**Background**

A rental firm hires out site machines to glaziers. They need a walk-behind glazing robot with a vacuum lifter: one person drives it over rough ground to the opening, picks up a pane and sets it in its frame. Units change hands every few days, stand in the rain and get knocked about, and the users have had ten minutes of instruction.

**Goals**

- Lift 380 kg close in and 210 kg at full reach.
- Hold an upright pane with its middle anywhere from 0.85 m above the floor to 2.6 m (at the top with 210 kg).
- Tip the pane under power through at least 160°, so that one lying on trestles can be set upright or held against a sloping roof light.
- Move the pane sideways by at least 80 mm for the final fit, without driving.
- Drive at 4.5 km/h empty, and climb a 12 % ramp with a pane.
- Never drop a pane through one failed hose, pump or seal, and warn of the failure (EN 13155).
- Stay on its wheels with 1.25 times the rated load and the arm level, and stop the operator before that.

**Constraints**

- 150 machines a year.
- Pass a 1.0 m site gate.
- At most 750 kg, for a van's tail lift. Anything taken off to lighten it weighs 25 kg a piece at most.
- Battery powered at 24 V, like the rest of the fleet. It recharges within 12 hours from a 230 V, 16 A CEE site supply.
- IP44, outdoor use all year.
- No greasing between hires.
- Works cost of about €12,000.

## Design

**What the pane asks of the machine**

With the boom level and drawn in, the glass stands 0.83 m ahead of the front axle. At 1.25 times the load that is 475 × 0.83 = 394 kg m to outweigh. The tilt axis sees 380 × 9.81 × 0.477 = 1.78 kN m. Two abuse cases are added: 1 kN leaned on the tiller, and a quarter of the loaded weight, 2.4 kN, on one outrigger. Tiller, spindle, legs and leg lugs have still to be worked out for these two.

**Standing up without legs under the glass**

1. **Counterbalance.** Legs reaching forward under the pane would save ballast, but they meet the wall or the trestles first. The machine therefore has driven wheels in front, a steered pair behind and ballast at the tail. About 0.62 m stays free between tyres and glass.
2. **Mast leaning back.** The boom pivots at the top of the mast, 1,195 mm behind the front axle, so most of the boom lies over the chassis.
3. **One 500 mm telescope stage.** Drawn in and raised to 55°, the head reaches 2.49 m, which is too low; run out it reaches 2.90 m. A fixed boom of full length would carry 380 kg at 1.33 m ahead of the axle. That needs some 190 kg more ballast and takes the machine past 750 kg, so plates would have to come off for every tail lift.
4. **Ballast in ten plates.** Each is 20 mm thick and weighs 21.7 kg, so one person can lift it. They hang on two pegs, five a side, about 1.18 m behind the front axle, and give 257 kg m.
5. **Overload stop at the tail.** The steering spindle floats 4 mm. A spring set to 550 N lifts the tail off it while the rear wheels still carry load, and so frees a limit switch. The estimated trip points are 400 kg drawn in and 216 kg run out. That is only 20 and 6 kg above the rated loads, so the spring's setting has to be proven with test weights.
6. **Outriggers.** They fold back along the frame. Swung out, their rollers stand 13 to 14 mm above level floor and catch a lean when a tyre sinks.

**Moving the boom on 24 V**

7. **Screw actuators, no hydraulics.** Lifting takes about 18 kN at 6 mm/s, only 110 W. A pump, valves and oil hoses would add cost and leaks. Two 14 kN actuators share the lift. The pane asks at most 7.7 kN of each, and about 9 kN with boom and head.
8. **Boom tubes in S355.** The inner one is 80 × 80 × 6, the outer 100 × 100 × 5. At the mouth, 380 kg gives 3.69 kN m over 37 cm³, or 100 MPa. Eight acetal pads guide the tubes, with shims to take up their tolerance. The telescope needs about 5 kN of its 6.8 kN, friction included.

**Half a turn from a straight push**

9. **A linked tilt.** A rod pinned straight to the head has no lever left at the ends of half a turn. Here the rod drives a cranked link that rides on a rocker, and 295 mm of stroke gives 181°. Wherever the pane can stand straight out ahead of the axis, the lever is at least 85 mm; it falls to 75 mm only at the upper end. Pane and head ask 1.87 kN m ÷ 0.085 m = 22 kN of an actuator that drives 25 kN and holds 33 kN.
10. **A split knuckle.** The link sweeps across the tilt axis, so the head turns on two short trunnions, not on one through pin. The knuckle is two 20 mm cheeks welded to a block; a casting would need a pattern for 150 pieces a year.
11. **Slew and rotation by hand.** On level ground an upright pane gripped near its middle doesn't turn by its own weight about either axis, so spring plungers replace two more drives and their wiring. This serves the cost aim. On a slope or when tipped, a pane can swing at the operator once a plunger is out, so both axes need a self-locking worm gear with a hand crank, still to be sized for the worst tilt. With a pane slewed square and the head tipped until the slew pin lies level, the slew plunger takes 1.37 kN m ÷ 0.07 m = 20 kN, or 98 MPa of shear and some 350 MPa of bending in its 16 mm pin.

**Holding on when a hose fails**

12. **Four 300 mm cups on two circuits.** Each circuit has its own pump, tank and check valve, and feeds two diagonally opposite cups. At -60 kPa a cup pulls 0.065 m² × 60 kPa = 3.9 kN. With a friction of 0.5, four cups hold 7.8 kN and two hold 3.9 kN, against a pane of 3.7 kN.
13. **An alarm that needs no key.** A switch on the cups' side of each circuit opens if vacuum is lost; a broken wire does the same. The pumps run without key or logic.

**Getting to the opening**

14. **Drive.** A bought transaxle turns 16 × 6.50-8 turf tyres. A loaded 12 % ramp needs about 1.3 kN; the drive pulls 750 N continuously and 1.7 kN at the controller's one-minute current. The brake holds 10 N m × 45 ÷ 0.205 m = 2.2 kN.
15. **Side shift.** The frame slides 100 mm across the front carriage on two chromed 35 mm shafts. With the tiller turned square, the rear wheels roll along with it.
16. **Dry joints.** The main pivots run in PTFE-lined bronze bushes, the rear wheels on 6205-2RS ball bearings, sealed on both sides: the hubs' inner ends are open, and spray would wash the grease out of unsealed ones. The actuators' pins turn dry in plain eyes.

**Cables and hoses**

Cables leave the control box on the mast through glands, and most are tied to welded bridges. Those for the boom loop round its pivot. Vacuum runs in two steel pipes along the boom, then in coiled hoses that follow the telescope.

**Making, at 150 a year**

- Frame, mast, booms: sawn tube and laser-cut plate, jig-welded, painted.
- Covers, battery box, control box: laser-cut and folded sheet.
- Sleeves, hubs, spindle, pins: turned.
- Linkage, head, yoke: cut plate, bar and tube, zinc-plated.
- Pads: milled acetal.
- Bought: actuators, transaxle, wheels, cups, pumps, batteries, bushes, plungers, electrics.

**Assembly and service**

1. Weld mast, tail and shift horns to their sleeves and bore the bush seats while these pieces still fit the mill.
2. Weld and coat the frame; press in bushes and wipers.
3. Fit steering, rear wheels, outriggers, vacuum units and the traction controller.
4. Fit shift shafts, carriage, transaxle and front wheels.
5. Slide the booms together, fit the telescope actuator, pin the boom to the mast and fit the lift actuators.
6. Fit linkage and knuckle, then the tilt actuator, slew arms, yoke and cups.
7. Add electrics, batteries, covers and ballast.

The lift and tilt actuators come off by pulling pins held by clips, the telescope's after undoing a strap as well. The pumps are reached by unscrewing the belly plate.

**Check against the brief**

- 380 and 210 kg: without the added cups and worm gears, met by calculation with the pane straight ahead; lift 9 of 14 kN, tilt 22 of 25 kN. With them the tilt is still to be checked, as it has only 3 kN in hand. Missed with 380 kg slewed square, which overloads a front tyre.
- Pane height: met, 0.73 to 2.90 m.
- Tipping: met, 181°. With the head slewed square it stops short, so a pane is slewed straight before it goes more than 70° above the boom's line.
- Side movement: met, 100 mm.
- Speed: met, 67 rpm on a 205 mm radius is 5.2 km/h.
- 12 % ramp: met, for a minute at a time.
- One failure: missed at 380 kg. Two cups hold with only 5 % in hand, which wet glass may take. EN 13155 asks for twice the load, and one circuit gives that only up to about 200 kg. Four more such cups must bring each circuit to 7.8 kN, 2.1 times the pane; their weight calls for more ballast and new tilt and overload sums. The warning is to be tested; it is wired to sound without firmware.
- 1.25 times the load: to be tested; estimated tipping loads are 541 and 304 kg. The overload switch should trip before that, but it stops the boom only through firmware that is still to be written. The switch must cut every motion that adds to the tipping moment by relay, helped by a level switch on the boom: above level lowering adds to it, below level raising does.
- Gate: met with the yoke's main bar upright; 830 mm over the tyres, and 986 mm over the cups when they are slid right out.
- Mass: to be weighed; estimated at 610 to 675 kg without the added cups, ballast, worm gears and stronger tyres. Should these take it past 750 kg, plates come off for the tail lift.
- Loose pieces: met, 21.7 kg.
- Battery and recharge: 24 V met, by two 12 V batteries in series; site supply met, by a 230 V, 16 A CEE inlet; the 12 hours are to be tested; 100 Ah at 12 A is 8.3 hours before the taper.
- IP44: missed at the battery box, whose vent is an open slot of 8 × 30 mm, and at the bare terminals of motor, traction controller, contactor and branch fuse under the hood, which is open below; to be tested at the control box, and at the pumps, the tanks' and cups' vacuum switches and the lever valve's contact, for which no rating is specified. The pendant is ordered to IP65 and the tiller head to IP54. The vent needs an IP44 breather that still lets battery gas out; its area has to be worked out so that hydrogen stays thin round the isolator's contacts inside the box. The terminals need closed covers, one on the motor and one on the bulkhead, as the two shift against each other.
- No greasing: met at the bushes, and at the rear wheels with their sealed bearings; to be tested at the actuators' pins, which may wear.
- Outdoors all year: not shown for frost and heat; temperature ranges have still to be specified for batteries, charger, actuators, pumps and cups.
- Ten minutes of instruction: to be tested with first-time users.
- Cost: not costed; bought parts, welding and assembly have to be priced at 150 a year against the €12,000. Hand slew and rotation, bought actuators and plate weldments serve it; the added cups and worm gears work against it.

Weak spots still open:

- A pane slewed square lies 368 mm from the boom's middle, inside the tyres' outer faces. It must be carried above the battery box or run out ahead of the wheels. Contact strips along the battery box's upper edges and on guards over the front tyres must stop boom and head before glass strikes either.
- In that position 380 kg puts about 600 kg, or 650 kg with the side shift at its end, on one front tyre rated for 550 kg. This needs front tyres and rims rated for at least 650 kg plus what the added cups, the worm gears and a cross slope bring, perhaps solid ones, which ride harder. The transaxle's half shafts must be checked for the same load.
- The stop button brakes hard enough to lift the loaded tail, by an estimated 13 mm from 1.5 km/h. A timer relay must let the controller slow the wheels before contactor and brake drop; the delay is to be tested on a 12 % descent.
- The control firmware is still to be written. Until it holds the drive to 1.5 km/h with a pane, the stop button can act at up to 5.2 km/h and lift the tail further.

The model below still shows the machine without these changes. It stays unreleased until cups, ballast, worm gears, overload relay, level switch, stop timer, contact strips, front tyres, battery breather and terminal covers are in it.

design.py (build123d, millimetres) builds the pieces and their assembly, and ends with product, the parts list, where each made piece names the folder of its shop programs. Its other words: bodies: what moves as one, the first standing still; joins: how the copies of a body hold; joints: a tree, each at 0 in the pose drawn; stops: copies that meet at the end of a range; loops: pins that close a linkage; followers: pushed along until they touch; rolls: how it runs on the floor; springs: their two ends; cables: drawn only; order: each copy with the way it comes from, and how far; show: about six seconds of the product at work; along: threaded on before the wire is fixed; pushed: stays until it is moved on; yearly: how many are made in a year; spec: the ratings, loads, sizes and flows of such a product; drives: what moves each axis; tools: tool points with their payload; harnesses: wires and cables with their ends, holds and runs, cut to length. Part 1 of 5:

FILE: design.py
"""Walk-behind outdoor glazing robot, 380 kg. x forward from the steering axis, y to the left, z up."""

from math import acos, atan2, cos, degrees, dist, hypot, pi, radians, sin, sqrt, tan

from build123d import *


# ---------------------------------------------------------------- pose and ranges
SHIFT, SHIFT_END = 25, 50
LIFT, LIFT_RANGE = 21, (-20, 55)  # boom above level
TILT, TILT_RANGE = -19, (-95, 86)  # head against the boom, from one end switch of its actuator to the other
REACH, STEER, SLEW, ROTATION, SWING, CUP_TRAVEL, LATCH_PULL = 500, 90, 90, 180, 84, 20, 15

# ---------------------------------------------------------------- fits and standard parts
RUN, TIGHT, SLIP = 0.06, 0.07, 0.2  # off a running shaft; on a pressed bush; in a hole whose piece is welded in
PITCH = {3: 0.5, 4: 0.7, 5: 0.8, 6: 1, 8: 1.25, 10: 1.5, 12: 1.75, 16: 2}
CLEAR = {3: 3.2, 4: 4.5, 5: 5.5, 6: 6.6, 8: 9, 10: 11, 12: 13}
FLATS = {6: 10, 8: 13, 10: 16, 12: 18, 16: 24}
BUSH = {20: (23, 30, 1.5, 21.5), 25: (28, 35, 1.5, 21.5), 35: (39, 47, 2, 26), 45: (50, 58, 2.5, 26)}  # ISO 3547 flanged: seat, flange, its thickness, length
BUSH_LEAD = {20: 1, 25: 1, 35: 2, 45: 2}  # chamfer of the seat, which clears the radius under the flange
G14, G14_PITCH, FINE_PITCH = 13.16, 1.337, 1.5  # G1/4 pipe thread; fine threads of glands, plungers and switches
EYE_PIN, EYE_HOLE, ROD_D, FORK, LUG_T, FOOT_LUG_H = 16, 16.25, 30, 16, 10, 27  # actuator eyes; FORK is half the gap between two lugs
TILT_EYE_PIN, TILT_EYE_HOLE, TILT_EYE = 20, 20.25, (44, 29)  # the tilt actuator's steel eyes: outside, width
LEG_PIN, MAIN_PIN, SHAFT_D, STUB_D = 20, 25, 35, 45
CLIP, PIN_WASHER = (12, 23, 1.3), (17, 30, 3)  # DIN 6799: groove, outside, thickness; ISO 7089 M16

# ---------------------------------------------------------------- wheels and steering
TYRE_R, TYRE_W, RIM_R, BEAD_R, RIM_T, TREAD_ROWS = 205, 160, 125, 106, 4, 40
WHEELBASE, FRONT_TRACK, REAR_TRACK = 1330, 670, 212
WHEEL_PCD, WHEEL_PILOT, HUB_FLANGE_D, HUB_FLANGE_T = 100, 60, 128, 12
FRONT_HUB, REAR_HUB = (-43, 12), (-46, 32)  # ends, from the face that carries the rim
BEARING = (25, 52, 15)  # 6205
REAR_BEARINGS, AXLE_WASHER_T = (-46, 9), 5
KEY = (8, 7, 40)  # DIN 6885 A
SPINDLE_Z, SPINDLE_TOP_D, SLEEVE_Z, SLEEVE_D, SLEEVE_BORE = (184, 770), 30, (457, 714), 50, 36
STOP_T, STOP_X, STOP_D = 12, 62, 30
FOOT_Z, FOOT_X, FOOT_W, FOOT_PIN_Z = 720, (-130, 40), 50, 732
TILLER_X, TILLER_T, TILLER_TURNS = -105, 5, (75, 55)
TILLER_FRONT, TILLER_BACK = (75, 125, 215), (165, 95, 135)  # radius, straight, radius of each edge
GRIP_AT, GRIP_RISE, GRIP_SCREWS = (-344, 1070), 13, ((-325, 1046), (-296, 1022))

# ---------------------------------------------------------------- frame
PIVOT, MAST_LEAN, MAST_TUBE, MAST_TOP = (135, 1170), 15, (150, 100, 5), 50
PIVOT_BOSS = (45, 106)
FRAME_Z, DECK_T, DECK_HALF, SIDE_Y, SIDE_T, SIDE_X = (139, 239), 6, 190, 186, 5, 350
DECK_Z = FRAME_Z[1] + DECK_T
SPINE_TUBE, SPINE_Z, CABLE_WAY_X, CABLE_WAY_D = (100, 100, 4), sum(FRAME_Z) / 2, 510, 50
BULKHEAD_X, BULKHEAD_T, BULKHEAD_TOP = 1070, 10, 470
RIB_X, RIB_WAY = 861, (104, 186)  # rib and bulkhead take the pull of the outrigger lugs
NOSE_X = BULKHEAD_X + BULKHEAD_T
TAIL_X, TAIL_Z, CAP_T = -260, 590, 3
PEGS, PEG_D, PEG_SLOT, COLLAR_TUBE = ((-124, 588), (295, 519)), 30, 7, (45, 6)
WEIGHT_Y, WEIGHT_T, WEIGHT_COUNT = 95, 20, 5
WEIGHT_OUT = WEIGHT_Y + WEIGHT_T * WEIGHT_COUNT
BEAM_X, BEAM_TUBE, BEAM_HALF, LIFT_Y = 812, (60, 60, 5), 184, 88
LIFT_FOOT = (BEAM_X, DECK_Z + BEAM_TUBE[1] + FOOT_LUG_H)
SHELF_Z, SHELF_T, BRACKET_Y, BRACKET_Z, BRACKET_T, FEELER_Z = 824, 12, 15, (860, 910), 6, 842
TRIP_WIRE, TRIP_D, TRIP_COILS, TRIP_FREE, TRIP_L, TRIP_SEAT_T = 4, 30, 3.5, 45, 32, 3  # the overload spring: 41 N/mm, set to 550 N
SWITCH_SCREWS, FILTER_SCREWS = ((-10, 895), (10, 895)), ((55, 885), (80, 885))
HOSE_IN, HOSE_OUT, HOSE_WAY_D = (20, -1020), (-15, -228), 32  # in the mast's sides (x, z) and back (y, z)
BELLY_T, BELLY_TAB, SPINE_SCREWS = 3, (24, 26, 6), [(525, s * 28) for s in (1, -1)]
TAB_SCREWS = [(x, s * (SIDE_Y - SIDE_T - BELLY_TAB[1] / 2)) for s in (1, -1) for x in (525, 830, 1055)]
BELLY_SCREWS = SPINE_SCREWS + TAB_SCREWS

# ---------------------------------------------------------------- side shift and front carriage
SHAFTS, SHIFT_TUBE_HALF, HORN_Y, HORN_T = ((1160, 165), (1160, 335)), 150, 130, 12
CHEEK_Y, CHEEK_T, SHIFT_AT = 205, 10, (1200, 250)
SHIFT_LUG_H, SHIFT_NECK, SHIFT_LUG_WAY = 18, 12, 52  # the actuator's rear eye reaches through the left horn to a lug on its outside
SHIFT_BUSH_L, WIPER = 30, (42, 4)
SEAT_Z, SEAT_T, SEAT_BOLTS = 235, 10, ((-40, 180), (40, 180))
MOTOR_AT = (-25, 140)  # the drive motor's axis from the axle
BRAKE, BRAKE_LEAD = (110, 55), 135  # on the motor's tail: diameter and length, and the angle at which its lead leaves
HOOD_X, HOOD_CENTRE, HOOD_R, HOOD_TURN, HOOD_SKIRT, HOOD_HALF, HOOD_T = 1072, (1160, 210), 300, 82, 105, 238, 2
HOOD_SCREWS = ((1108, 150), (1108, 350))

# ---------------------------------------------------------------- outriggers
LEG_AT, LEG_PITCH, LEG_CAMBER, LEG_SPLAY = (935, 250, 169), 3, 12, 6  # the leaning pin lowers the roller to 13 above the floor as the leg swings out
LEG_TUBE, LEG_X, LEG_BOSS, LEG_LUGS, LEG_RIM = (50, 50, 4), (-32, 440), (32, -27, 37), (-39, 39), 45
ROLLER_D, ROLLER_L, ROLLER_SEAT, STUB_FLANGE = 100, 80, 66, 6
LATCH_H, LATCH_GAP, LATCH_PIN, LATCH_THREAD, NOTCH = 19, 14, 12, 20, (12.6, 10)
SLEW_LATCH_PIN, SLEW_LATCH_THREAD = 16, 24

# ---------------------------------------------------------------- battery box
BOX_X, BOX_HALF, BOX_TOP, BOX_T, LID_T, LID_PLAY = (853, 1067), 358, 558, 2, 1.5, 0.4
BEARER, BEARER_X, BOX_SCREW_Y = 30, (868, 1052), 150
BOX_Z, BOX_MID = DECK_Z + BEARER, sum(BOX_X) / 2
BATTERY, BATTERY_Y, POLE = (168, 306, 208), (-189, 117), (-30, 105, 10)  # group 27
CLAMP_Y, CLAMP_T, NEST_T, LID_SCREW_Z = sum(BATTERY_Y) / 2, 6, 6, 546
BEARER_TAPS = ((6, BOX_SCREW_Y), (6, -BOX_SCREW_Y), (8, CLAMP_Y))
BATTERY_TOP = BOX_Z + BOX_T + BATTERY[2]
ISOLATOR_AT = (312, 450)  # in the rear wall (y, z)
VENT_AT, VENT, FUSE_AT, FUSE_SCREW = (1010, 450), (8, 30), (945, 313), 45
LEAD_WAYS, LEAD_WAY_D = ((-150, 492), (120, 492)), 20

# ---------------------------------------------------------------- boom: u along it from the pivot, w square to it
BOOM_W, OUTER_TUBE, OUTER_U, INNER_TUBE, INNER_U = 150, (100, 100, 5), (-110, 1080), (80, 80, 6), (20, 1234)
BOOM_TOP, BOOM_UNDER = BOOM_W + OUTER_TUBE[1] / 2, BOOM_W - OUTER_TUBE[1] / 2
PACKER_T, BOOM_CHEEK_T, KEEPER_T, KEEPER_R, PIN_PROUD = 5, 8, 4, 32, 6
BOOM_CHEEK_Y = OUTER_TUBE[0] / 2 + PACKER_T
LIFT_PIN, SADDLE, EYE_U, EYE_T = (485, 160), (50, 20, 236), 406, 15
PAD, PAD_T, PAD_GROOVE, PAD_SPIGOT, SPIGOT_U, TAIL_PAD_U, MOUTH_PAD_U = (80, 56, 4), 4, (16, 2), 16, 20, 62, 1036
SHIM_T = 0.8  # each tube is gauged, and its shims are picked to leave 0.2 of play a side
PAD_SEAT, PAD_SEAT_T, PAD_SCREW, PAD_SCREW_L, PAD_WASHER = (76, 70, 10), 8, 22, 9, (22.2, 27, 1.5)  # screw plug DIN 7604 A on a ring DIN 7603 A
PAD_PEG_HOLE, PAD_PEG_TIGHT, PAD_PEG_L = 20, 0.09, 10
PIPE_D, PIPE_Y, PIPE_U, PIPE_POSTS = 12, 36, (-40, 1050), (20, 935)
PIPE_W = BOOM_TOP + SADDLE[1] + PIPE_D / 2
VALVE_U, VALVE_SCREW_Y = -62, 18
PUSH_U, PUSH_W, STRAP_U, STRAP_SCREW_W = (150, 1070), 50, 835, 86
NOSE_T, ANCHOR, ROCKER_AT, TILT_AT = 8, (723, 287), (1450, 86), (1548, 90)
NOSE_Y, NOSE_SCREW, KEEPER_ANGLE, NOSE_BOSS = INNER_TUBE[0] / 2, (1422, 128), 18, (55, 14)
NOSE_OUT, NOSE_UNDER = NOSE_Y + NOSE_T, 28
NOSE_TUBE, NOSE_BOX_U, NOSE_BOX_W = (80, 50, 5), (INNER_U[1] + NOSE_T, 1402), 56  # under the link's sweep
ROD_PIN, LEVER_BOSS_D, BOSS_HALF = (1395, 322), 38, 38
ROCKER_ARM, ROCKER_ANGLE, CRANK, CRANK_ANGLE = 89, 54, 64, 22  # 295 of stroke give 181 degrees
LINK_T, LINK_EYE, LINK_CHEEK_T, ELBOW, ELBOW_R = 30, 24, 12, (1415, 172), 44
WAIST, WAIST_AT, WAIST_R = 16, 45, 110  # the hollow in the link's back: above the line of its pins, from the crank pin, radius
PROFILE, GEARCASE, CASE_SEAM = (42, 50), (20, 80), 48  # the actuators' outer tube; their gearcase from the rear eye
MOTOR_END, SHIFT_MOTOR_END, LEAD_Z = 250, 150, 72
LIFT_TUBE, PUSH_TUBE, TILT_TUBE, SHIFT_TUBE = 760, 855, 465, 260

# ---------------------------------------------------------------- head: x from the tilt pin toward the pane
SLEW_X, BLOCK, ARM_Z, ARM_T, ARM_R, ARM_W, INDEX_R, SECTOR_T = 108, (45, 75, 86), 45, 15, 24, 70, 70, 12
KNUCKLE_T, TRUNNION_SEAT, TRUNNION_L, TRUNNION_HEAD = 20, 8, 25, (46, 4)
DISC_X, DISC_R, DISC_T, STUB_SPIGOT = 255, 85, 12, 45
BAR_X, BAR_TUBE, BAR_END, HUB = 305, (50, 50, 4), 640, (48, 70, 120)
RING_D, RING_T, RING_TAB, DOG_R, RING_STOP_R, RING_STOP_ANGLE = 78, 12, (68, 40), 49, 67, 60  # the rotation's stop, between disc and hub
BAR_HOLES, CROSS_Z, CROSS_TUBE, CROSS_HALF, CHANNEL_T, NUT_D = (240, 340, 440, 540), 340, (35, 35, 3), 400, 6, 16
CHANNEL_L, CHANNEL_H, CHANNEL_INSIDE, BAR_STOP_Z = 90, 67, BAR_TUBE[0] + 0.6, 618
CROSS_X = BAR_X + BAR_TUBE[0] / 2 + CHANNEL_T + CROSS_TUBE[0] / 2
SLIDER_TUBE, SLIDER_L, SLIDER_OFF, CUP_Y, END_STOP_Y, KNOB_COLLAR = (45, 45, 4), 60, 1, 247, 378, 22
GUIDE_D, GUIDE_X, GUIDE_PIN_X, STEM_D, STEM_HEAD = 32, (-24, 26, 68), -8, 20, 10  # from the crossbar's middle
STEM_Z = SLIDER_TUBE[1] / 2 - SLIDER_OFF + GUIDE_D / 2
CUP_X, CUP_D, CUP_PLATE_D, CUP_DEPTH = GUIDE_X[2] + CUP_TRAVEL, 300, 190, 42
SPRING_WIRE, SPRING_D, SPRING_COILS, SPRING_FREE = 2.5, 32, 7, 76
SPRING_L = CUP_X - GUIDE_X[1]

# ---------------------------------------------------------------- electrics and vacuum
WALL_Y, WALL_T, WALL_X, WALL_Z = 36, 6, 262, (-720, -340)  # the wall on the mast between control box and charger
CASE_AT, CASE, CASE_T = (170, -528), (180, 384, 96), 1.5
CASE_SCREWS = [(x, y) for x in (-72, 72) for y in (-160, 125)]
CASE_LID_X, CASE_LID_Z, SEAL_T, SEAL_SQUEEZED = 50, 85, 5, 3.4
BOARD, BOARD_AT, BOARD_Z = (164, 200, 1.6), (0, 10), 10
BOARD_HOLES = [(x, y) for x in (-77, 77) for y in (-72, 0, 94)] + [(-5, 68)]
FUSE_PEG, FUSE_PEG_D = (-42.5, -68), 2.4  # under the holder of the bridges' fuse
LOW_GLANDS = [(x, z) for z in (24, 56) for x in (-64, -32, 0, 32, 64)]
TOP_GLANDS, STOP_AT, PENDANT_GLAND, KEY_AT, PANEL_HOLE, GLAND_HOLE = ((-70, 22), (-70, 54)), (-32, 44), (85, 48), (160, 48), 22.4, 16.3
BUZZER_AT, BUZZER_DEEP, EARTH_AT = (0, 48), 20, (95, -625)
THROTTLE = ["RUN", "POT_HIGH", "WIPER", "POT_LOW", "BELLY"]
SOCKETS = {  # J1 onward: plug, x, edge of the board (1 lower, -1 upper, 0 none), the net of each pin
    "switches": ("Nano-Fit 2x4", -71, 1, ["KEYED", "OVERLOAD", "ALARM", "CUP1", "ALARM", "CUP2", "ALARM", "FREE"]),
    "pump 1": ("Micro-Fit 2x2", -57, 1, ["PUMP1+", "TANK1", "PUMP1+", "PUMP1-"]),
    "supply": ("XT60", -42, 1, ["GND", "+24V"]),
    "tiller": ("Micro-Fit 2x3", -25, 1, [*THROTTLE, None]),
    "shift": ("Mini-Fit 2x2", -11, 1, [None, None, "SHIFT_A", "SHIFT_B"]),
    "pump 2": ("Micro-Fit 2x2", 3, 1, ["PUMP2+", "TANK2", "PUMP2+", "PUMP2-"]),
    "lift 2": ("Mega-Fit 2x3", 20, 1, ["HALL+", "HALL2_1", "HALL2_2", "LIFT2_A", "GND", "LIFT2_B"]),
    "charger": ("Mega-Fit 2x2", 37, 1, ["CHARGE", "GND", "CHARGING", None]),
    "lift 1": ("Mega-Fit 2x3", 54, 1, ["HALL+", "HALL1_1", "HALL1_2", "LIFT1_A", "GND", "LIFT1_B"]),
    "traction": ("Micro-Fit 2x4", 73, 1, [*THROTTLE, "INHIBIT", "FAST", None]),
    "telescope": ("Mega-Fit 2x2", -60, -1, [None, None, "PUSH_A", "PUSH_B"]),
    "tilt": ("Mega-Fit 2x3", -28, -1, [None, None, None, "TILT_A", None, "TILT_B"]),
    "stop": ("Micro-Fit 2x2", -8, -1, ["KEYED", "RUN"]),
    "key": ("Mini-Fit 2x1", 20, -1, ["LOGIC", "KEYED"]),
    "pendant": ("Micro-Fit 2x6", 5, 0, ["KEYED", "RAISE", "LOWER", "EXTEND", "RETRACT", "TIP_UP", "TIP_DOWN", "LEFT", "RIGHT", "SPEED", "READY", "WARN"]),
    "buzzer": ("Micro-Fit 2x1", 50, 0, ["ALARM", "BUZZER"]),
}
SOCKET_PEGS = {  # hole, from the edge of the board, and from the socket's middle
    "Mega-Fit 2x2": (3, 8.6, 0), "Mega-Fit 2x3": (3, 8.6, -5.7, 5.7), "Mini-Fit 2x1": (3, 6.6, 0), "Mini-Fit 2x2": (3, 6.6, 0),
    "Micro-Fit 2x2": (3, 4.6, 0), "Micro-Fit 2x3": (3, 4.6, 0), "Micro-Fit 2x4": (3, 4.6, -2.35, 2.35), "Nano-Fit 2x4": (1.7, 3.2, -3.75, 3.75),
}
BRIDGE = (34, 12, 5)  # welded on, for a cable tie
CHARGER_AT, CHARGER_SCREWS = (165, -484), [(x, z) for x in (-22, 22) for z in (-112, 112)]
CHARGER_LEADS, INLET_AT, INLET_SCREW, INLET_LEAD = ((0, -114, 31), (-44, -114, 48)), (165, -690), 38, (0, 42, 31)
PENDANT_AT, PENDANT_ANGLE, PENDANT_PAD_T = (22, 48), -42, 8
DRIVER_AT, DRIVER_SCREW, CONTACTOR_AT, CONTACTOR_SCREW = (-90, 425), 72, (50, 425), 30  # on the bulkhead (y, z)
BRANCH_AT, BRANCH_SCREW = (160, 425), 34
BAY_Y, TANK_X, PUMP_X, TANK_FEET, PUMP_FEET = 116, 690, 980, ((-70, -50), (70, 50)), ((-50, -45), (50, 45))  # under the deck

X, Y, Z, NX, NY, NZ = (1, 0, 0), (0, 1, 0), (0, 0, 1), (-1, 0, 0), (0, -1, 0), (0, 0, -1)


# ================================================================ sketches and features that pieces share
def polar(r, angle, about=(0, 0)):
    return about[0] + r * cos(radians(angle)), about[1] + r * sin(radians(angle))


def mast_x(z, face=0):
    """x of the leaning mast at height z: its middle, its front (face 1) or its back (-1)."""
    return PIVOT[0] + (PIVOT[1] - z) * tan(radians(MAST_LEAN)) + face * MAST_TUBE[0] / 2 / cos(radians(MAST_LEAN))


def outline(*corners):
    """A closed outline through corners (x, y) or (x, y, radius)."""
    points = [c[:2] for c in corners]
    turn = sum(a[0] * b[1] - a[1] * b[0] for a, b in zip(points, points[1:] + points[:1]))
    with BuildSketch() as s:
        Polygon(*(points if turn > 0 else points[::-1]), align=None)
        for c in corners:
            if len(c) == 3:
                fillet(s.vertices().sort_by_distance((*c[:2], 0))[0], c[2])
    return s.sketch


def panel(x0, y0, x1, y1, r=0):
    return outline(*[(x, y, r) if r else (x, y) for x, y in ((x0, y0), (x1, y0), (x1, y1), (x0, y1))])


def pad(w, h, r=0):
    return panel(-w / 2, -h / 2, w / 2, h / 2, r)


def lever(*eyes):
    """Circles (x, y, radius), each joined to the next by its tangents."""
    with BuildSketch() as s:
        for x, y, r in eyes:
            with Locations((x, y)):
                Circle(r)
        for a, b in zip(eyes, eyes[1:]):
            along, off = degrees(atan2(b[1] - a[1], b[0] - a[0])), degrees(acos((a[2] - b[2]) / dist(a[:2], b[:2])))
            add(outline(polar(a[2], along + off, a), polar(a[2], along - off, a), polar(b[2], along - off, b), polar(b[2], along + off, b)))
    return s.sketch


def lug(height, base, r):
    """A lug that stands on y = -height, round about its hole."""
    lean = degrees(acos(r / hypot(height, base / 2)) - atan2(height, base / 2))
    with BuildSketch() as s:
        Circle(r)
        add(outline((-base / 2, -height), (base / 2, -height), polar(r, lean), polar(r, 180 - lean)))
    return s.sketch


def hollow(w, h, wall):
    """Cold-formed hollow section to EN 10219."""
    with BuildSketch() as s:
        RectangleRounded(w, h, 2 * wall)
        RectangleRounded(w - 2 * wall, h - 2 * wall, wall, mode=Mode.SUBTRACT)
    return s.sketch


def folded(t, *line):
    """Section of folded sheet: it lies left of the line, whose corners are (x, y, inside radius)."""
    ways = [(Vector(b[:2]) - Vector(a[:2])).normalized() for a, b in zip(line, line[1:])]
    near, far = [], []
    for c, a, b in zip(line, ways[:1] + ways, ways + ways[-1:]):
        other = Vector(c[:2]) + Vector(-a.Y - b.Y, a.X + b.X) * (t / (1 + a.dot(b)))
        left = a.cross(b).Z > 0
        near.append((*c[:2], *(r + t * left for r in c[2:])))
        far.append((other.X, other.Y, *(r + t * (not left) for r in c[2:])))
    return outline(*near, *far[::-1])


def channel(width, height, t, r):
    return folded(t, (-width / 2, height), (-width / 2, 0, r), (width / 2, 0, r), (width / 2, height))


def along_x(sketch, x0, x1, mode=Mode.ADD):
    """Extrudes a sketch in (y, z)."""
    extrude(Plane.YZ.offset(x0) * sketch, x1 - x0, dir=X, mode=mode)


def along_y(sketch, y0, y1, mode=Mode.ADD):
    """Extrudes a sketch in (x, z)."""
    extrude(Plane.XZ.offset(-y0) * sketch, y1 - y0, dir=Y, mode=mode)


def along_z(sketch, z0, z1, mode=Mode.ADD):
    extrude(Plane.XY.offset(z0) * sketch, z1 - z0, dir=Z, mode=mode)


def turned(*profile, mode=Mode.ADD, x=0):
    """Revolves a half section (diameter, z) or (diameter, z, radius) about z."""
    revolve(Plane.XZ * outline(*[(x + c[0] / 2, *c[1:]) for c in profile]), Axis((x, 0, 0), Z), mode=mode)


def round_bar(d, z0, z1, c=1):
    turned((0, z0), (d - 2 * c, z0), (d, z0 + c), (d, z1 - c), (d - 2 * c, z1), (0, z1))


def boss(d, length, at, way, mode=Mode.ADD):
    with Locations(Plane(at, z_dir=way)):
        Cylinder(d / 2, length, align=(Align.CENTER, Align.CENTER, Align.MIN), mode=mode)


def hexagon(flats, z0, z1, mode=Mode.ADD):
    along_z(outline(*[polar(flats / sqrt(3), 60 * k) for k in range(6)]), z0, z1, mode)


def holes(d, *places, way=Z):
    """Through holes."""
    with Locations(*[Plane(at, z_dir=way) for at in places or [(0, 0)]]):
        Hole(d / 2)


def tapped(d, z, depth, inward, x=0):
    """A blind thread along z, with its core hole three pitches deeper."""
    core, end = d - PITCH[d], depth + 3 * PITCH[d]
    steps = ((0, 0), (d, 0), (d, depth), (core, depth), (core, end), (0, end + 0.3 * core))
    turned(*[(across, z + inward * deep) for across, deep in steps], mode=Mode.SUBTRACT, x=x)


def bore(d, z0, z1, c=0.5):
    """A through bore on the axis with a lead-in at each mouth."""
    turned((0, z0), (d + 2 * c, z0), (d, z0 + c), (d, z1 - c), (d + 2 * c, z1), (0, z1), mode=Mode.SUBTRACT)


def notches(rim, *angles):
    for angle in angles:
        along_z(Rot(0, 0, angle) * panel(rim - NOTCH[1], -NOTCH[0] / 2, rim + 1, NOTCH[0] / 2), 0, DISC_T, Mode.SUBTRACT)


def pan(length, width, height, t):
    """Sheet with four flanges, relieved at the corners."""
    along_y(channel(length, height, t, t), 3 * t - width / 2, width / 2 - 3 * t)
    along_x(channel(width, height, t, t), 3 * t - length / 2, length / 2 - 3 * t)
    for s in (-1, 1):
        along_z(Pos(s * (length - t) / 2, 0) * pad(t, width - 2 * t - 0.5), 3 * t, height)
        along_z(Pos(0, s * (width - t) / 2) * pad(length - 2 * t - 0.5, t), 3 * t, height)


def bush_seat(d, z0, z1):
    bore(BUSH[d][0], z0, z1, BUSH_LEAD[d])


def bush_sleeve(z0, z1, *steps):
    """Heavy tube with a seat in each end, given as (diameter, depth) from the mouth inward."""
    round_bar(SLEEVE_D, z0, z1, 0.5)
    holes(SLEEVE_BORE)
    for z, s in ((z0, 1), (z1, -1)):
        turned(*[(d, z + s * deep) for d, deep in ((0, 0), *steps, (0, steps[-1][1]))], mode=Mode.SUBTRACT)


def tiller_edge(z, radii):
    """One edge of the S-shaped tiller: its start, the corners of its two arcs, and its end."""
    legs = [r * tan(radians(turn / 2)) for r, turn in zip(radii[::2], TILLER_TURNS)]
    first = (TILLER_X - legs[0], z)
    second = polar(sum(legs) + radii[1], 180 - TILLER_TURNS[0], first)
    end = polar(legs[1] + 2, 180 - TILLER_TURNS[0] + TILLER_TURNS[1], second)
    return [(TILLER_X + 8, z), (*first, radii[0]), (*second, radii[2]), end]


# The tilt linkage as it stands, in the boom's (u, w). A cranked link joins the rod to the knuckle, and rides on a rocker in between.
# It sweeps across the tilt axis, so the knuckle turns on two trunnions.
LINK_PIN = polar(ROCKER_ARM, ROCKER_ANGLE, ROCKER_AT)
CRANK_PIN = polar(CRANK, TILT + CRANK_ANGLE, TILT_AT)
LINK_ELBOW, LINK_CRANK = [(u - LINK_PIN[0], w - LINK_PIN[1]) for u, w in (ELBOW, CRANK_PIN)]
NOSE_KEEPER = polar(KEEPER_R, KEEPER_ANGLE, ROCKER_AT)


# ================================================================ frame
def on_mast(x, z):
    """A place in the product's (x, z), as the mast has it."""
    return tuple((Rot(0, MAST_LEAN, 0) * Pos(x - PIVOT[0], 0, z - PIVOT[1])).position)


def make_mast():
    foot = on_mast(mast_x(FRAME_Z[0]), FRAME_Z[0])
    with BuildPart() as p:
        along_z(hollow(*MAST_TUBE), foot[2] - 50, MAST_TOP)
        split(bisect_by=Plane(Pos(foot) * Rot(0, MAST_LEAN, 0)))
        holes(PIVOT_BOSS[0], way=Y)
        holes(PEG_D, on_mast(*PEGS[1]), way=Y)
        holes(HOSE_WAY_D, (HOSE_IN[0], 0, HOSE_IN[1]), way=Y)
        boss(HOSE_WAY_D, MAST_TUBE[0], (0, *HOSE_OUT), NX, Mode.SUBTRACT)
    return p.part


def make_mast_cap():
    with BuildPart() as p:
        extrude(pad(MAST_TUBE[0] - 4, MAST_TUBE[1] - 4, 8), CAP_T)
    return p.part


def make_pivot_boss():
    with BuildPart() as p:
        round_bar(PIVOT_BOSS[0] - SLIP, -PIVOT_BOSS[1] / 2, PIVOT_BOSS[1] / 2, 0.5)
        bush_seat(MAIN_PIN, -PIVOT_BOSS[1] / 2, PIVOT_BOSS[1] / 2)
    return p.part


def make_tail_beam():
    with BuildPart() as p:
        along_x(hollow(MAST_TUBE[1], MAST_TUBE[0], MAST_TUBE[2]), TAIL_X, mast_x(TAIL_Z))
        split(bisect_by=Plane(Pos(mast_x(TAIL_Z, -1), 0, 0) * Rot(0, -90 - MAST_LEAN, 0)))
        holes(SLEEVE_D)
        holes(PEG_D, (PEGS[0][0], 0, PEGS[0][1] - TAIL_Z), way=Y)
    return p.part


def make_steering_sleeve():
    seat, deep, lead = BUSH[SHAFT_D][0], BUSH[SHAFT_D][3], BUSH_LEAD[SHAFT_D]
    with BuildPart() as p:
        bush_sleeve(0, SLEEVE_Z[1] - SLEEVE_Z[0], (seat + 2 * lead, 0), (seat, lead), (seat, deep))
    return p.part


STOP_Z = SLEEVE_Z[0] - BUSH[SHAFT_D][2] - STOP_T


def make_stop_peg():
    with BuildPart() as p:
        round_bar(STOP_D, 0, TAIL_Z - MAST_TUBE[0] / 2 - STOP_Z)
    return p.part


def make_weight_peg():
    half = WEIGHT_OUT - 3  # short of the stack, so that the end screws clamp it
    with BuildPart() as p:
        round_bar(PEG_D, -half, half, 1.5)
        tapped(12, half, 24, -1)
        tapped(12, -half, 24, 1)
    return p.part


def make_peg_collar():
    with BuildPart() as p:
        boss(COLLAR_TUBE[0], WEIGHT_Y - MAST_TUBE[1] / 2, (0, 0, 0), Z)
        holes(COLLAR_TUBE[0] - 2 * COLLAR_TUBE[1])
    return p.part


def make_counterweight():
    with BuildPart() as p:
        extrude(outline((-263, 649, 4), (-247, 665, 4), (355, 665, 12), (466, 250, 12), (304, 250, 12), (234, 510, 170), (-263, 510, 12)), WEIGHT_T)
        holes(PEG_D + 1, PEGS[0])
        with BuildSketch():
            with Locations((95, 632)):
                SlotOverall(160, 26)  # handhold
            with Locations(PEGS[1]):  # takes up the pitch of the welded pegs
                SlotOverall(PEG_D + 1 + PEG_SLOT, PEG_D + 2, rotation=degrees(atan2(PEGS[1][1] - PEGS[0][1], PEGS[1][0] - PEGS[0][0])))
        extrude(amount=WEIGHT_T, mode=Mode.SUBTRACT)
    return p.part


def make_spine():
    with BuildPart() as p:
        along_x(hollow(*SPINE_TUBE), mast_x(SPINE_Z), BULKHEAD_X)
        split(bisect_by=Plane(Pos(mast_x(SPINE_Z, 1), 0, 0) * Rot(0, 90 - MAST_LEAN, 0)))
        boss(CABLE_WAY_D, SPINE_TUBE[1], (CABLE_WAY_X, 0, 0), Z, Mode.SUBTRACT)
        for at in SPINE_SCREWS:
            boss(6, SPINE_TUBE[1], at, NZ, Mode.SUBTRACT)
    return p.part


def floor_outline(half, z):
    """Plan of the frame, forked round the mast at height z."""
    fork = MAST_TUBE[1] / 2 + SLIP
    side = [(mast_x(z, 1) + SLIP, fork), (SIDE_X - 4, fork), (SIDE_X - 4, fork + 6), (SIDE_X + half - fork - 6, half, 20), (BULKHEAD_X, half)]
    return outline(*side, *[(c[0], -c[1], *c[2:]) for c in side[::-1]])


def make_deck():
    with BuildPart() as p:
        extrude(floor_outline(DECK_HALF, FRAME_Z[1]), DECK_T)
        holes(CABLE_WAY_D, (CABLE_WAY_X, 0))
        holes(LEAD_WAY_D, *BAY_WAYS)
        holes(6, *BAY_SCREWS)
    return p.part


BAY_SCREWS = [(x + dx, s * BAY_Y + dy) for s in (1, -1) for x, feet in ((TANK_X, TANK_FEET), (PUMP_X, PUMP_FEET)) for dx, dy in feet]
BAY_WAYS = [(CABLE_WAY_X - 10, s * 68) for s in (1, -1)]


def make_frame_side():
    inner, start = SIDE_Y - SIDE_T, MAST_TUBE[1] / 2
    with BuildPart() as p:
        extrude(folded(SIDE_T, (SIDE_X + 4, start), (SIDE_X + 4 + inner - start, inner, 10), (BULKHEAD_X, inner)), FRAME_Z[1] - FRAME_Z[0])
    return p.part


def make_frame_rib():
    with BuildPart() as p:
        extrude(panel(SPINE_TUBE[0] / 2, FRAME_Z[0] + 1, SIDE_Y - SIDE_T, FRAME_Z[1], 5), BULKHEAD_T)
        holes(CABLE_WAY_D, RIB_WAY)
    return p.part


def make_belly_tab():
    with BuildPart() as p:
        extrude(pad(*BELLY_TAB[:2], 2), BELLY_TAB[2])
        holes(6)
    return p.part


def make_belly_plate():
    with BuildPart() as p:
        extrude(floor_outline(SIDE_Y, FRAME_Z[0]), BELLY_T)
        holes(CLEAR[6] + 1, *BELLY_SCREWS)
        holes(12, *[(x, s * BAY_Y) for x in (TANK_X, PUMP_X) for s in (1, -1)])  # drains, and the pumps' exhaust
    return p.part


BULKHEAD_SCREWS = [(DRIVER_AT[0] + s * DRIVER_SCREW, DRIVER_AT[1]) for s in (1, -1)]
BULKHEAD_SCREWS += [(y, z + s * half) for (y, z), half in ((CONTACTOR_AT, CONTACTOR_SCREW), (BRANCH_AT, BRANCH_SCREW)) for s in (1, -1)]


def make_bulkhead():
    with BuildPart() as p:
        extrude(panel(-SIDE_Y, FRAME_Z[0] - 12, SIDE_Y, BULKHEAD_TOP, 8), BULKHEAD_T)
        holes(CABLE_WAY_D, (0, SPINE_Z - 10))
        holes(5, *BULKHEAD_SCREWS)
    return p.part


def horn():
    extrude(outline((NOSE_X, 132), (1232, 132, 25), (1232, 370, 25), (NOSE_X, 370)), HORN_T)
    holes(SLEEVE_D + SLIP, *SHAFTS)


def make_left_horn():
    with BuildPart() as p:
        horn()
        holes(ROD_D + 4, SHIFT_AT)
    return p.part


def make_right_horn():
    with BuildPart() as p:
        horn()
        extrude(Pos(SHIFT_AT) * panel(-32, -38, 60, 38, 12), HORN_T, mode=Mode.SUBTRACT)  # the shift rod and its fork pass here
    return p.part


def make_shift_sleeve():
    seat = BUSH[SHAFT_D][0]
    with BuildPart() as p:
        bush_sleeve(-SHIFT_TUBE_HALF, SHIFT_TUBE_HALF, (WIPER[0] + 1, 0), (WIPER[0], 0.5), WIPER, (seat + 1, WIPER[1]), (seat, WIPER[1] + 0.5), (seat, WIPER[1] + SHIFT_BUSH_L))
    return p.part


def make_lift_beam():
    with BuildPart() as p:
        along_x(hollow(*BEAM_TUBE), -BEAM_HALF, BEAM_HALF)
    return p.part


def make_beam_cap():
    with BuildPart() as p:
        extrude(pad(BEAM_TUBE[0] - 4, BEAM_TUBE[1] - 4, 8), CAP_T)
        holes(4, (0, -20))  # vent
    return p.part


def make_foot_lug():
    with BuildPart() as p:
        extrude(lug(FOOT_LUG_H, 40, 16), LUG_T)
        holes(EYE_HOLE)
    return p.part


def make_shift_lug():
    with BuildPart() as p:
        extrude(lug(SHIFT_LUG_H, 60, 16), LUG_T)
        holes(EYE_HOLE)
    return p.part


def make_bearer():
    with BuildPart() as p:
        along_x(pad(BEARER, BEARER), -BEAM_HALF, BEAM_HALF)
        for d, x in BEARER_TAPS:
            tapped(d, BEARER / 2, 2 * d, -1, x)
    return p.part


def make_feeler_shelf():
    root = mast_x(SHELF_Z + SHELF_T, -1)
    with BuildPart() as p:
        extrude(outline((-35, -30, 15), (root, -30), (root, 30), (-35, 30, 15)), SHELF_T)
        holes(12)
    return p.part


def make_overload_spring():
    with BuildPart() as p:
        boss(TRIP_D, TRIP_L, (0, 0, 0), Z)
        holes(TRIP_D - 2 * TRIP_WIRE)
    return p.part


def make_spring_seat():
    with BuildPart() as p:
        round_bar(TRIP_D + 1, -TRIP_SEAT_T, 0, 0.5)
        round_bar(TRIP_D - 2 * TRIP_WIRE - 0.6, -2, 10)
        holes(10.5)
    return p.part


def make_switch_bracket():
    low, high = BRACKET_Z
    with BuildPart() as p:
        extrude(outline((-20, low, 5), (mast_x(low, -1), low), (mast_x(high, -1), high), (-20, high, 5)), BRACKET_T)
        holes(4, *SWITCH_SCREWS, *FILTER_SCREWS)
    return p.part


WALL_SCREWS = [(CHARGER_AT[0] + x, CHARGER_AT[1] + z) for x, z in CHARGER_SCREWS] + [(INLET_AT[0] + s * INLET_SCREW, INLET_AT[1]) for s in (1, -1)]


def make_charger_wall():
    with BuildPart() as p:
        along_z(folded(WALL_T, (MAST_TUBE[0] / 2, 0), (WALL_X, 0, WALL_T), (WALL_X, 60)), *WALL_Z)
        holes(5, *[(CASE_AT[0] + x, 0, CASE_AT[1] + z) for x, z in CASE_SCREWS], *[(x, 0, z) for x, z in WALL_SCREWS], way=Y)
    return p.part


def make_charger_roof():
    with BuildPart() as p:
        along_x(folded(WALL_T, (0, 0), (70, 0, WALL_T), (70, -20)), MAST_TUBE[0] / 2 + 8, WALL_X)
    return p.part


def make_tie_bridge():
    half, high, t = BRIDGE[0] / 2, *BRIDGE[1:]
    side = [(half - 9, high - 5, 2), (half - 9, 0), (half, 0), (half, high, 4)]
    with BuildPart() as p:
        extrude(outline(*side, *[(-c[0], *c[1:]) for c in side[::-1]]), t / 2, both=True)
    return p.part


# ================================================================ outriggers
def leg_lug(z):
    root = (SIDE_Y - LEG_AT[1] - z * sin(radians(LEG_CAMBER))) / cos(radians(LEG_CAMBER))
    toe = BULKHEAD_X - LEG_AT[0] - 5
    extrude(lug(-root, 120, LEG_RIM), LUG_T)
    extrude(outline((0, root), (toe, root), (toe, root + 16, 8), (0, 0)), LUG_T)
    holes(LEG_PIN)


def make_lower_leg_lug():
    with BuildPart() as p:
        leg_lug(LEG_LUGS[0])
    return p.part


def make_upper_leg_lug():
    with BuildPart() as p:
        leg_lug(LEG_LUGS[1])
        extrude(outline((16.2, 30), (16.2, 62, 2), (38, 62, 10), (LEG_RIM - 1, 0)), LUG_T)  # stops the latch lug when the leg is out
        notches(LEG_RIM, 180 - LEG_SPLAY, 180 - LEG_SPLAY - SWING)
    return p.part


def make_leg():
    with BuildPart() as p:
        along_x(hollow(*LEG_TUBE), *LEG_X)
        holes(LEG_BOSS[0])
    return p.part


def make_leg_boss():
    with BuildPart() as p:
        round_bar(LEG_BOSS[0] - SLIP, *LEG_BOSS[1:], 0.5)
        bush_seat(LEG_PIN, *LEG_BOSS[1:])
    return p.part


def make_latch_lug():
    with BuildPart() as p:
        extrude(lug(LATCH_H, 34, 16), LUG_T)
        holes(LATCH_THREAD)
    return p.part


def make_roller_stub():
    spigot, axle, end = LEG_TUBE[0] - 2 * LEG_TUBE[2] - SLIP, LEG_PIN - 0.3, STUB_FLANGE + ROLLER_SEAT + 0.6
    with BuildPart() as p:
        round_bar(spigot, -12, 2)
        round_bar(LEG_TUBE[0] - 2, 0, STUB_FLANGE, 0.5)
        round_bar(axle, 0, end)
        tapped(8, end, 16, -1)
    return p.part


def make_roller():
    with BuildPart() as p:
        turned((0, 0), (ROLLER_D - 2, 0, 10), (ROLLER_D - 2, ROLLER_L, 10), (0, ROLLER_L))
        with Locations((0, 0, ROLLER_L)):
            CounterBoreHole(LEG_PIN / 2, 17, ROLLER_L - ROLLER_SEAT)
    return p.part


# ================================================================ pins
def headed_pin(d, grip, screw):
    round_bar(d + 8, 0, 4, 0.5)
    round_bar(d - RUN, -grip, 2)
    tapped(screw, -grip, 2 * screw, 1)


def flag_pin(half):
    """Through a fork of that half width. Its keeper is welded on from outside, and holds it against turning and sliding without squeezing the fork."""
    round_bar(MAIN_PIN - RUN, -half - 3, half + KEEPER_T + PIN_PROUD)


def clevis_pin(grip, d=EYE_PIN):
    """With a groove for an E-clip to DIN 6799, which leaves a welded fork 0.6 of play. The thicker pins step down to the same tip, under a washer."""
    held = grip + PIN_WASHER[2] * (d > EYE_PIN)
    round_bar(d + 5, 0, 3, 0.5)
    round_bar(EYE_PIN - RUN, -held - 6, 2)
    if d > EYE_PIN:
        round_bar(d - RUN, -grip, 2, 0.5)
    turned((CLIP[0], -held - 0.6), (d, -held - 0.6), (d, -held - 2.1), (CLIP[0], -held - 2.1), mode=Mode.SUBTRACT)


FORK_OUT, LINK_OUT, ARM_OUT = FORK + LUG_T, LINK_T / 2 + LINK_CHEEK_T, ARM_Z + ARM_T


def make_leg_pin():
    with BuildPart() as p:
        headed_pin(LEG_PIN, LEG_LUGS[1] + LUG_T - LEG_LUGS[0], 8)
    return p.part


def make_link_pin():
    with BuildPart() as p:
        flag_pin(FORK_OUT)
    return p.part


def make_slew_pin():
    with BuildPart() as p:
        flag_pin(ARM_OUT)
        tapped(8, ARM_OUT + KEEPER_T + PIN_PROUD, 16, -1)
    return p.part


def make_rocker_pin():
    with BuildPart() as p:
        flag_pin(NOSE_OUT)
    return p.part


def make_trunnion():
    """Its bolt draws it onto the floor of its seat in the knuckle, whatever the width of the nose."""
    with BuildPart() as p:
        round_bar(TRUNNION_HEAD[0], 0, TRUNNION_HEAD[1], 0.5)
        round_bar(SHAFT_D - RUN / 2, -TRUNNION_L, 2, 0.5)
        holes(CLEAR[12])
    return p.part


def make_crank_pin():
    with BuildPart() as p:
        round_bar(MAIN_PIN - RUN, -BLOCK[1] / 2, BLOCK[1] / 2)
    return p.part


def make_tilt_rod_pin():
    with BuildPart() as p:
        clevis_pin(2 * LINK_OUT, TILT_EYE_PIN)
    return p.part


def make_foot_pin():
    with BuildPart() as p:
        clevis_pin(ROD_D)
    return p.part


def make_rod_pin():
    with BuildPart() as p:
        clevis_pin(2 * FORK_OUT)
    return p.part


def make_anchor_pin():
    with BuildPart() as p:
        clevis_pin(2 * NOSE_OUT, TILT_EYE_PIN)
    return p.part


def make_telescope_pin():
    with BuildPart() as p:
        clevis_pin(2 * (BOOM_CHEEK_Y + BOOM_CHEEK_T))
    return p.part


def make_boom_pin():
    with BuildPart() as p:
        flag_pin(BOOM_CHEEK_Y + BOOM_CHEEK_T)
    return p.part


def make_keeper():
    with BuildPart() as p:
        extrude(lever((0, 0, 23), (0, KEEPER_R, 12)), KEEPER_T)
        holes(MAIN_PIN + SLIP)
        holes(CLEAR[8], (0, KEEPER_R))
    return p.part


# ================================================================ steering and wheel hubs
def make_spindle():
    with BuildPart() as p:
        round_bar(SHAFT_D - RUN, TYRE_R + 22.5, FOOT_Z, 0.5)
        round_bar(MAIN_PIN - SLIP, SPINDLE_Z[0], FOOT_Z - 10)
        round_bar(SPINDLE_TOP_D - RUN, FOOT_Z - 10, SPINDLE_Z[1])
        tapped(10, SPINDLE_Z[1], 22, -1)
        holes(10, (0, 0, FOOT_PIN_Z), way=Y)
    return p.part


REAR_FACE = (REAR_TRACK - RIM_T) / 2
FRONT_FACE = (FRONT_TRACK - RIM_T) / 2


def stud_end(z, length):
    """Half section of an M16 stud."""
    return [(16, z), (16, z + length - 1.5), (13, z + length), (0, z + length)]


def make_rear_axle():
    inner, outer = REAR_FACE + REAR_BEARINGS[0], REAR_FACE + REAR_BEARINGS[1] + BEARING[2] - 1
    half = [(45, 18), (43, 19), (32, 19), (32, inner), (BEARING[0], inner), (BEARING[0], outer - 1), (BEARING[0] - 2, outer), *stud_end(outer, 27)]
    with BuildPart() as p:
        turned(*half, *[(d, -z) for d, z in half[::-1]])  # seats for 6205 bearings
        holes(MAIN_PIN, way=Y)
    return p.part


def make_stop_plate():
    with BuildPart() as p:
        with BuildSketch():
            Circle(STOP_X + STOP_D / 2)
            split(bisect_by=Plane.YZ.offset(-STOP_D / 2), keep=Keep.BOTTOM)
            Circle(42)
        extrude(amount=STOP_T)
        holes(SHAFT_D + SLIP)
    return p.part


WHEEL_BOLTS = [polar(WHEEL_PCD / 2, 45 + 90 * k) for k in range(4)]


def wheel_hub(barrel, ends):
    """Four M12 on a circle of 100, with a pilot of 60."""
    round_bar(barrel, ends[0], -2)
    round_bar(HUB_FLANGE_D, -HUB_FLANGE_T, 0)
    round_bar(WHEEL_PILOT - SLIP, -4, ends[1])
    holes(12, *WHEEL_BOLTS)


KEYWAY_TO = BEARING[0] / 2 + 3.3


def make_front_hub():
    with BuildPart() as p:
        wheel_hub(50, FRONT_HUB)
        bore(BEARING[0], *FRONT_HUB)
        along_z(panel(0, -KEY[0] / 2, KEYWAY_TO, KEY[0] / 2), *FRONT_HUB, Mode.SUBTRACT)  # keyway to DIN 6885
    return p.part


def make_rear_hub():
    (z0, z1), seat, lands = REAR_HUB, BEARING[1] - 0.015, (REAR_BEARINGS[0] + BEARING[2], REAR_BEARINGS[1])
    with BuildPart() as p:
        wheel_hub(68, REAR_HUB)
        turned((0, z0), (seat + 1, z0), (seat, z0 + 0.5), (seat, lands[0]), (46, lands[0]), (46, lands[1]), (seat, lands[1]),
               (seat, z1 - 0.5), (seat + 1, z1), (0, z1), mode=Mode.SUBTRACT)  # seats M7 for 6205 bearings
    return p.part


def make_bearing_spacer():
    with BuildPart() as p:
        round_bar(32, REAR_BEARINGS[0] + BEARING[2], REAR_BEARINGS[1], 0.5)
        holes(BEARING[0] + 0.5)
    return p.part


def make_axle_washer():
    with BuildPart() as p:
        round_bar(32, 0, AXLE_WASHER_T, 0.5)
        holes(17)
    return p.part


def make_tiller_foot():
    with BuildPart() as p:
        along_x(pad(FOOT_W, FOOT_W), *FOOT_X)
        holes(SPINDLE_TOP_D)
        holes(10, (0, 0, FOOT_PIN_Z - FOOT_Z - FOOT_W / 2), way=Y)
    return p.part


def make_tiller_side():
    with BuildPart() as p:
        extrude(outline(*tiller_edge(FOOT_Z + FOOT_W + 3, TILLER_FRONT), *tiller_edge(FOOT_Z, TILLER_BACK)[::-1]), TILLER_T)
        holes(CLEAR[6], *GRIP_SCREWS)
    return p.part


def make_tiller_strap():
    start, first, second, end = tiller_edge(FOOT_Z + FOOT_W + 3, TILLER_FRONT)
    with BuildPart() as p:
        extrude(folded(3, start, first, (*second[:2], second[2] - 3), end), FOOT_W)
    return p.part


# ================================================================ front carriage
def make_shift_shaft():
    half = CHEEK_Y + CHEEK_T - 0.5
    with BuildPart() as p:
        round_bar(SHAFT_D - RUN, -CHEEK_Y, CHEEK_Y)
        round_bar(MAIN_PIN - RUN, -half, half, 0.5)
        tapped(12, half, 24, -1)
        tapped(12, -half, 24, 1)
    return p.part


def make_carriage_cheek():
    seat = SEAT_Z + SEAT_T
    with BuildPart() as p:
        extrude(outline((1090, 130, 10), (1205, 130, 25), (1265, seat, 10), (1380, seat), (1380, seat + 35, 15), (1195, 370, 40), (1090, 370, 10)), CHEEK_T)
        holes(MAIN_PIN, *SHAFTS)
        holes(SHIFT_LUG_WAY, SHIFT_AT)  # the left horn's lug enters at the end of the shift
    return p.part


def make_axle_seat():
    with BuildPart() as p:
        extrude(panel(-56, 160, 56, CHEEK_Y + CHEEK_T + 10, 5), SEAT_T)
        holes(10, *SEAT_BOLTS)
    return p.part


def make_hood_post():
    with BuildPart() as p:
        round_bar(16, 0, HOOD_HALF - CHEEK_Y - CHEEK_T, 0.5)
        holes(6)
    return p.part


def hood_line(r):
    """The hood's outside from its front hem to its rear edge."""
    leg = HOOD_R * tan(radians(HOOD_TURN / 2))
    corner = (HOOD_CENTRE[0] + leg, HOOD_CENTRE[1] + HOOD_R)
    return [polar(leg + HOOD_SKIRT, -HOOD_TURN, corner), (*corner, r), (HOOD_X, corner[1])]


def make_hood_top():
    with BuildPart() as p:
        extrude(folded(HOOD_T, *hood_line(HOOD_R - HOOD_T)), 2 * HOOD_HALF)
    return p.part


def make_hood_side():
    with BuildPart() as p:
        extrude(outline(*hood_line(HOOD_R), (HOOD_X, 115, 5), (1270, 115, 50)), HOOD_T)
        extrude(lever((WHEELBASE, TYRE_R, 30), (WHEELBASE, 0, 30)), HOOD_T, mode=Mode.SUBTRACT)  # drops over the axle
        holes(CLEAR[6], *HOOD_SCREWS)
    return p.part

# ================================================================ battery box
BOX_INSIDE = BOX_X[1] - BOX_X[0] - 2 * BOX_T
BOX_SCREWS = [(x, s * BOX_SCREW_Y) for x in BEARER_X for s in (1, -1)]
FUSE_SCREWS = [(FUSE_AT[0] + s * FUSE_SCREW, FUSE_AT[1]) for s in (1, -1)]


def make_battery_tray():
    with BuildPart() as p:
        along_x(channel(2 * BOX_HALF, BOX_TOP - BOX_Z, BOX_T, BOX_T), BOX_X[0] + BOX_T, BOX_X[1] - BOX_T)
        holes(CLEAR[6], *BOX_SCREWS)
        holes(CLEAR[8], *[(x, CLAMP_Y) for x in BEARER_X])
        holes(6.4, *FUSE_SCREWS)  # for M5 clinch nuts
        holes(6.4, (BOX_MID, 0, LID_SCREW_Z - BOX_Z), way=Y)
        along_y(Pos(VENT_AT[0], VENT_AT[1] - BOX_Z) * pad(*VENT, 3), 0, BOX_HALF, Mode.SUBTRACT)
    return p.part


def battery_wall():
    extrude(outline((-BOX_HALF, BOX_Z, 2 * BOX_T), (BOX_HALF, BOX_Z, 2 * BOX_T), (BOX_HALF, BOX_TOP), (-BOX_HALF, BOX_TOP)), BOX_T)


def make_battery_rear_wall():
    with BuildPart() as p:
        battery_wall()
        holes(PANEL_HOLE, ISOLATOR_AT)
    return p.part


def make_battery_front_wall():
    with BuildPart() as p:
        battery_wall()
        holes(LEAD_WAY_D, *LEAD_WAYS)
    return p.part


def make_battery_lid():
    with BuildPart() as p:
        pan(BOX_X[1] - BOX_X[0] + 2 * (LID_T + LID_PLAY), 2 * (BOX_HALF + LID_T + LID_PLAY), 24, LID_T)
        holes(CLEAR[5], (0, 0, BOX_TOP + 2 * LID_T - LID_SCREW_Z), way=Y)
    return p.part


def make_battery_nest():
    window = (BATTERY[0] - 3, BATTERY_Y[1] - BATTERY_Y[0] + BATTERY[1] - 3)
    with BuildPart() as p:
        extrude(Pos(BOX_MID, CLAMP_Y) * pad(BOX_INSIDE - 4, window[1] + 20, 6), NEST_T)
        extrude(Pos(BOX_MID, CLAMP_Y) * pad(*window, 5), NEST_T, mode=Mode.SUBTRACT)
        holes(CLEAR[6], *BOX_SCREWS)
        holes(CLEAR[8], *[(x, CLAMP_Y) for x in BEARER_X])
    return p.part


def make_battery_clamp():
    with BuildPart() as p:
        extrude(pad(BOX_INSIDE - 2, 50, 6), CLAMP_T)
        holes(CLEAR[8], *[(x - BOX_MID, 0) for x in BEARER_X])
    return p.part


# ================================================================ boom
def make_outer_boom():
    with BuildPart() as p:
        along_x(hollow(*OUTER_TUBE), *OUTER_U)
        for way in (Y, Z):
            holes(PAD_PEG_HOLE, (MOUTH_PAD_U, 0), way=way)
        for s in (1, -1):
            boss(5, OUTER_TUBE[1], (VALVE_U, s * VALVE_SCREW_Y, 0), Z, Mode.SUBTRACT)
    return p.part


def make_boom_cap():
    with BuildPart() as p:
        extrude(pad(OUTER_TUBE[0] - 4, OUTER_TUBE[1] - 4, 8), CAP_T)
    return p.part


def make_cheek_packer():
    with BuildPart() as p:
        extrude(outline((-80, 112, 3), (285, 112, 3), (285, 130, 3), (258, 160, 5), (-80, 160, 5)), PACKER_T)
    return p.part


def make_boom_cheek():
    with BuildPart() as p:
        extrude(outline((-76, 154, 8), (-76, -88, 74), (62, -88, 74), (92, -32, 60), (235, 98, 30), (280, 112, 5), (280, 128, 5), (255, 154, 8)), BOOM_CHEEK_T)
        holes(MAIN_PIN)
        holes(8, (0, KEEPER_R))
        holes(EYE_HOLE, (PUSH_U[0], PUSH_W))
    return p.part


def make_lift_saddle():
    with BuildPart() as p:
        along_x(pad(*SADDLE[:2]), -SADDLE[2] / 2, SADDLE[2] / 2)
    return p.part


def make_rod_lug():
    with BuildPart() as p:
        extrude(lug(BOOM_TOP - LIFT_PIN[1], 40, 17), LUG_T)
        holes(EYE_HOLE)
    return p.part


def make_cheek_boss():
    with BuildPart() as p:
        round_bar(28, FORK, BOOM_CHEEK_Y, 0.5)
        holes(EYE_HOLE)
    return p.part


def make_strap_block():
    with BuildPart() as p:
        along_z(panel(-15, PUSH_W + PROFILE[1] / 2, 15, BOOM_UNDER), 0, PROFILE[0])
        holes(6, (0, STRAP_SCREW_W))
    return p.part


def make_tube_strap():
    floor = PUSH_W - PROFILE[1] / 2 - 2
    with BuildPart() as p:
        along_x(Pos(0, floor) * channel(PROFILE[0] + 4, STRAP_SCREW_W + 8 - floor, 2, 3), -13, 13)
        holes(CLEAR[6], (0, 0, STRAP_SCREW_W), way=Y)
    return p.part


def make_lifting_eye():
    with BuildPart() as p:
        extrude(outline((-40, 0), (40, 0), (50, 14, 5), (50, 42, 10), (-50, 42, 10), (-50, 14, 5)), EYE_T)
        extrude(lever((0, 36, 35), (0, 82, 35)), EYE_T)
        holes(42, (0, 82))
        holes(PIPE_D + 1, *[(s * PIPE_Y, PIPE_W - BOOM_TOP) for s in (1, -1)])
    return p.part


def make_pipe_post():
    with BuildPart() as p:
        along_x(pad(40, SADDLE[1]), -PIPE_Y - 4, PIPE_Y + 4)
    return p.part


def make_vacuum_pipe():
    with BuildPart() as p:
        boss(PIPE_D, PIPE_U[1] - PIPE_U[0], (0, 0, 0), Z)
        holes(PIPE_D - 4)
    return p.part


def make_pendant_pad():
    with BuildPart() as p:
        extrude(pad(50, 24, 4), PENDANT_PAD_T)
    return p.part


def make_inner_boom():
    with BuildPart() as p:
        along_x(hollow(*INNER_TUBE), *INNER_U)
        for way in (Y, Z):
            holes(PAD_SPIGOT, *[(TAIL_PAD_U + s * SPIGOT_U, 0) for s in (1, -1)], way=way)
    return p.part


def make_tail_pad():
    """As wide as the inner tube's flat: the 1.4 kN m of a slewed pane press the edges of the eight pads with 9 MPa."""
    with BuildPart() as p:
        extrude(pad(*PAD), PAD_T)
        along_z(pad(PAD[0], PAD_GROOVE[0]), PAD_T - PAD_GROOVE[1], PAD_T, Mode.SUBTRACT)  # clears the outer tube's seam
        for s in (1, -1):
            boss(PAD_SPIGOT - 2 * SLIP, INNER_TUBE[2], (s * SPIGOT_U, 0, 0), NZ)  # the outer tube keeps them in their holes
    return p.part


def make_mouth_pad():
    """Pushed in from the mouth, where the tube's seam is dressed flat. Its peg stands in the hole."""
    with BuildPart() as p:
        extrude(pad(*PAD), PAD_T)
        holes(PAD_PEG_HOLE)
    return p.part


def make_pad_peg():
    """Pressed home by its screw, it keys a mouth pad to the tube's wall and wears down with it. The screw ends in the seat, so no steel stands between the tubes."""
    with BuildPart() as p:
        round_bar(PAD_PEG_HOLE + PAD_PEG_TIGHT, 0, PAD_PEG_L, 0.5)
    return p.part


def make_pad_shim():
    with BuildPart() as p:
        extrude(pad(*PAD), SHIM_T)
        holes(PAD_PEG_HOLE + 0.5)
        holes(PAD_SPIGOT + 0.5, (SPIGOT_U, 0), (-SPIGOT_U, 0))
    return p.part


def make_pad_seat():
    """Welded on over a mandrel that stands in the tube's hole."""
    with BuildPart() as p:
        extrude(pad(*PAD_SEAT), PAD_SEAT_T)
        holes(PAD_SCREW)
    return p.part
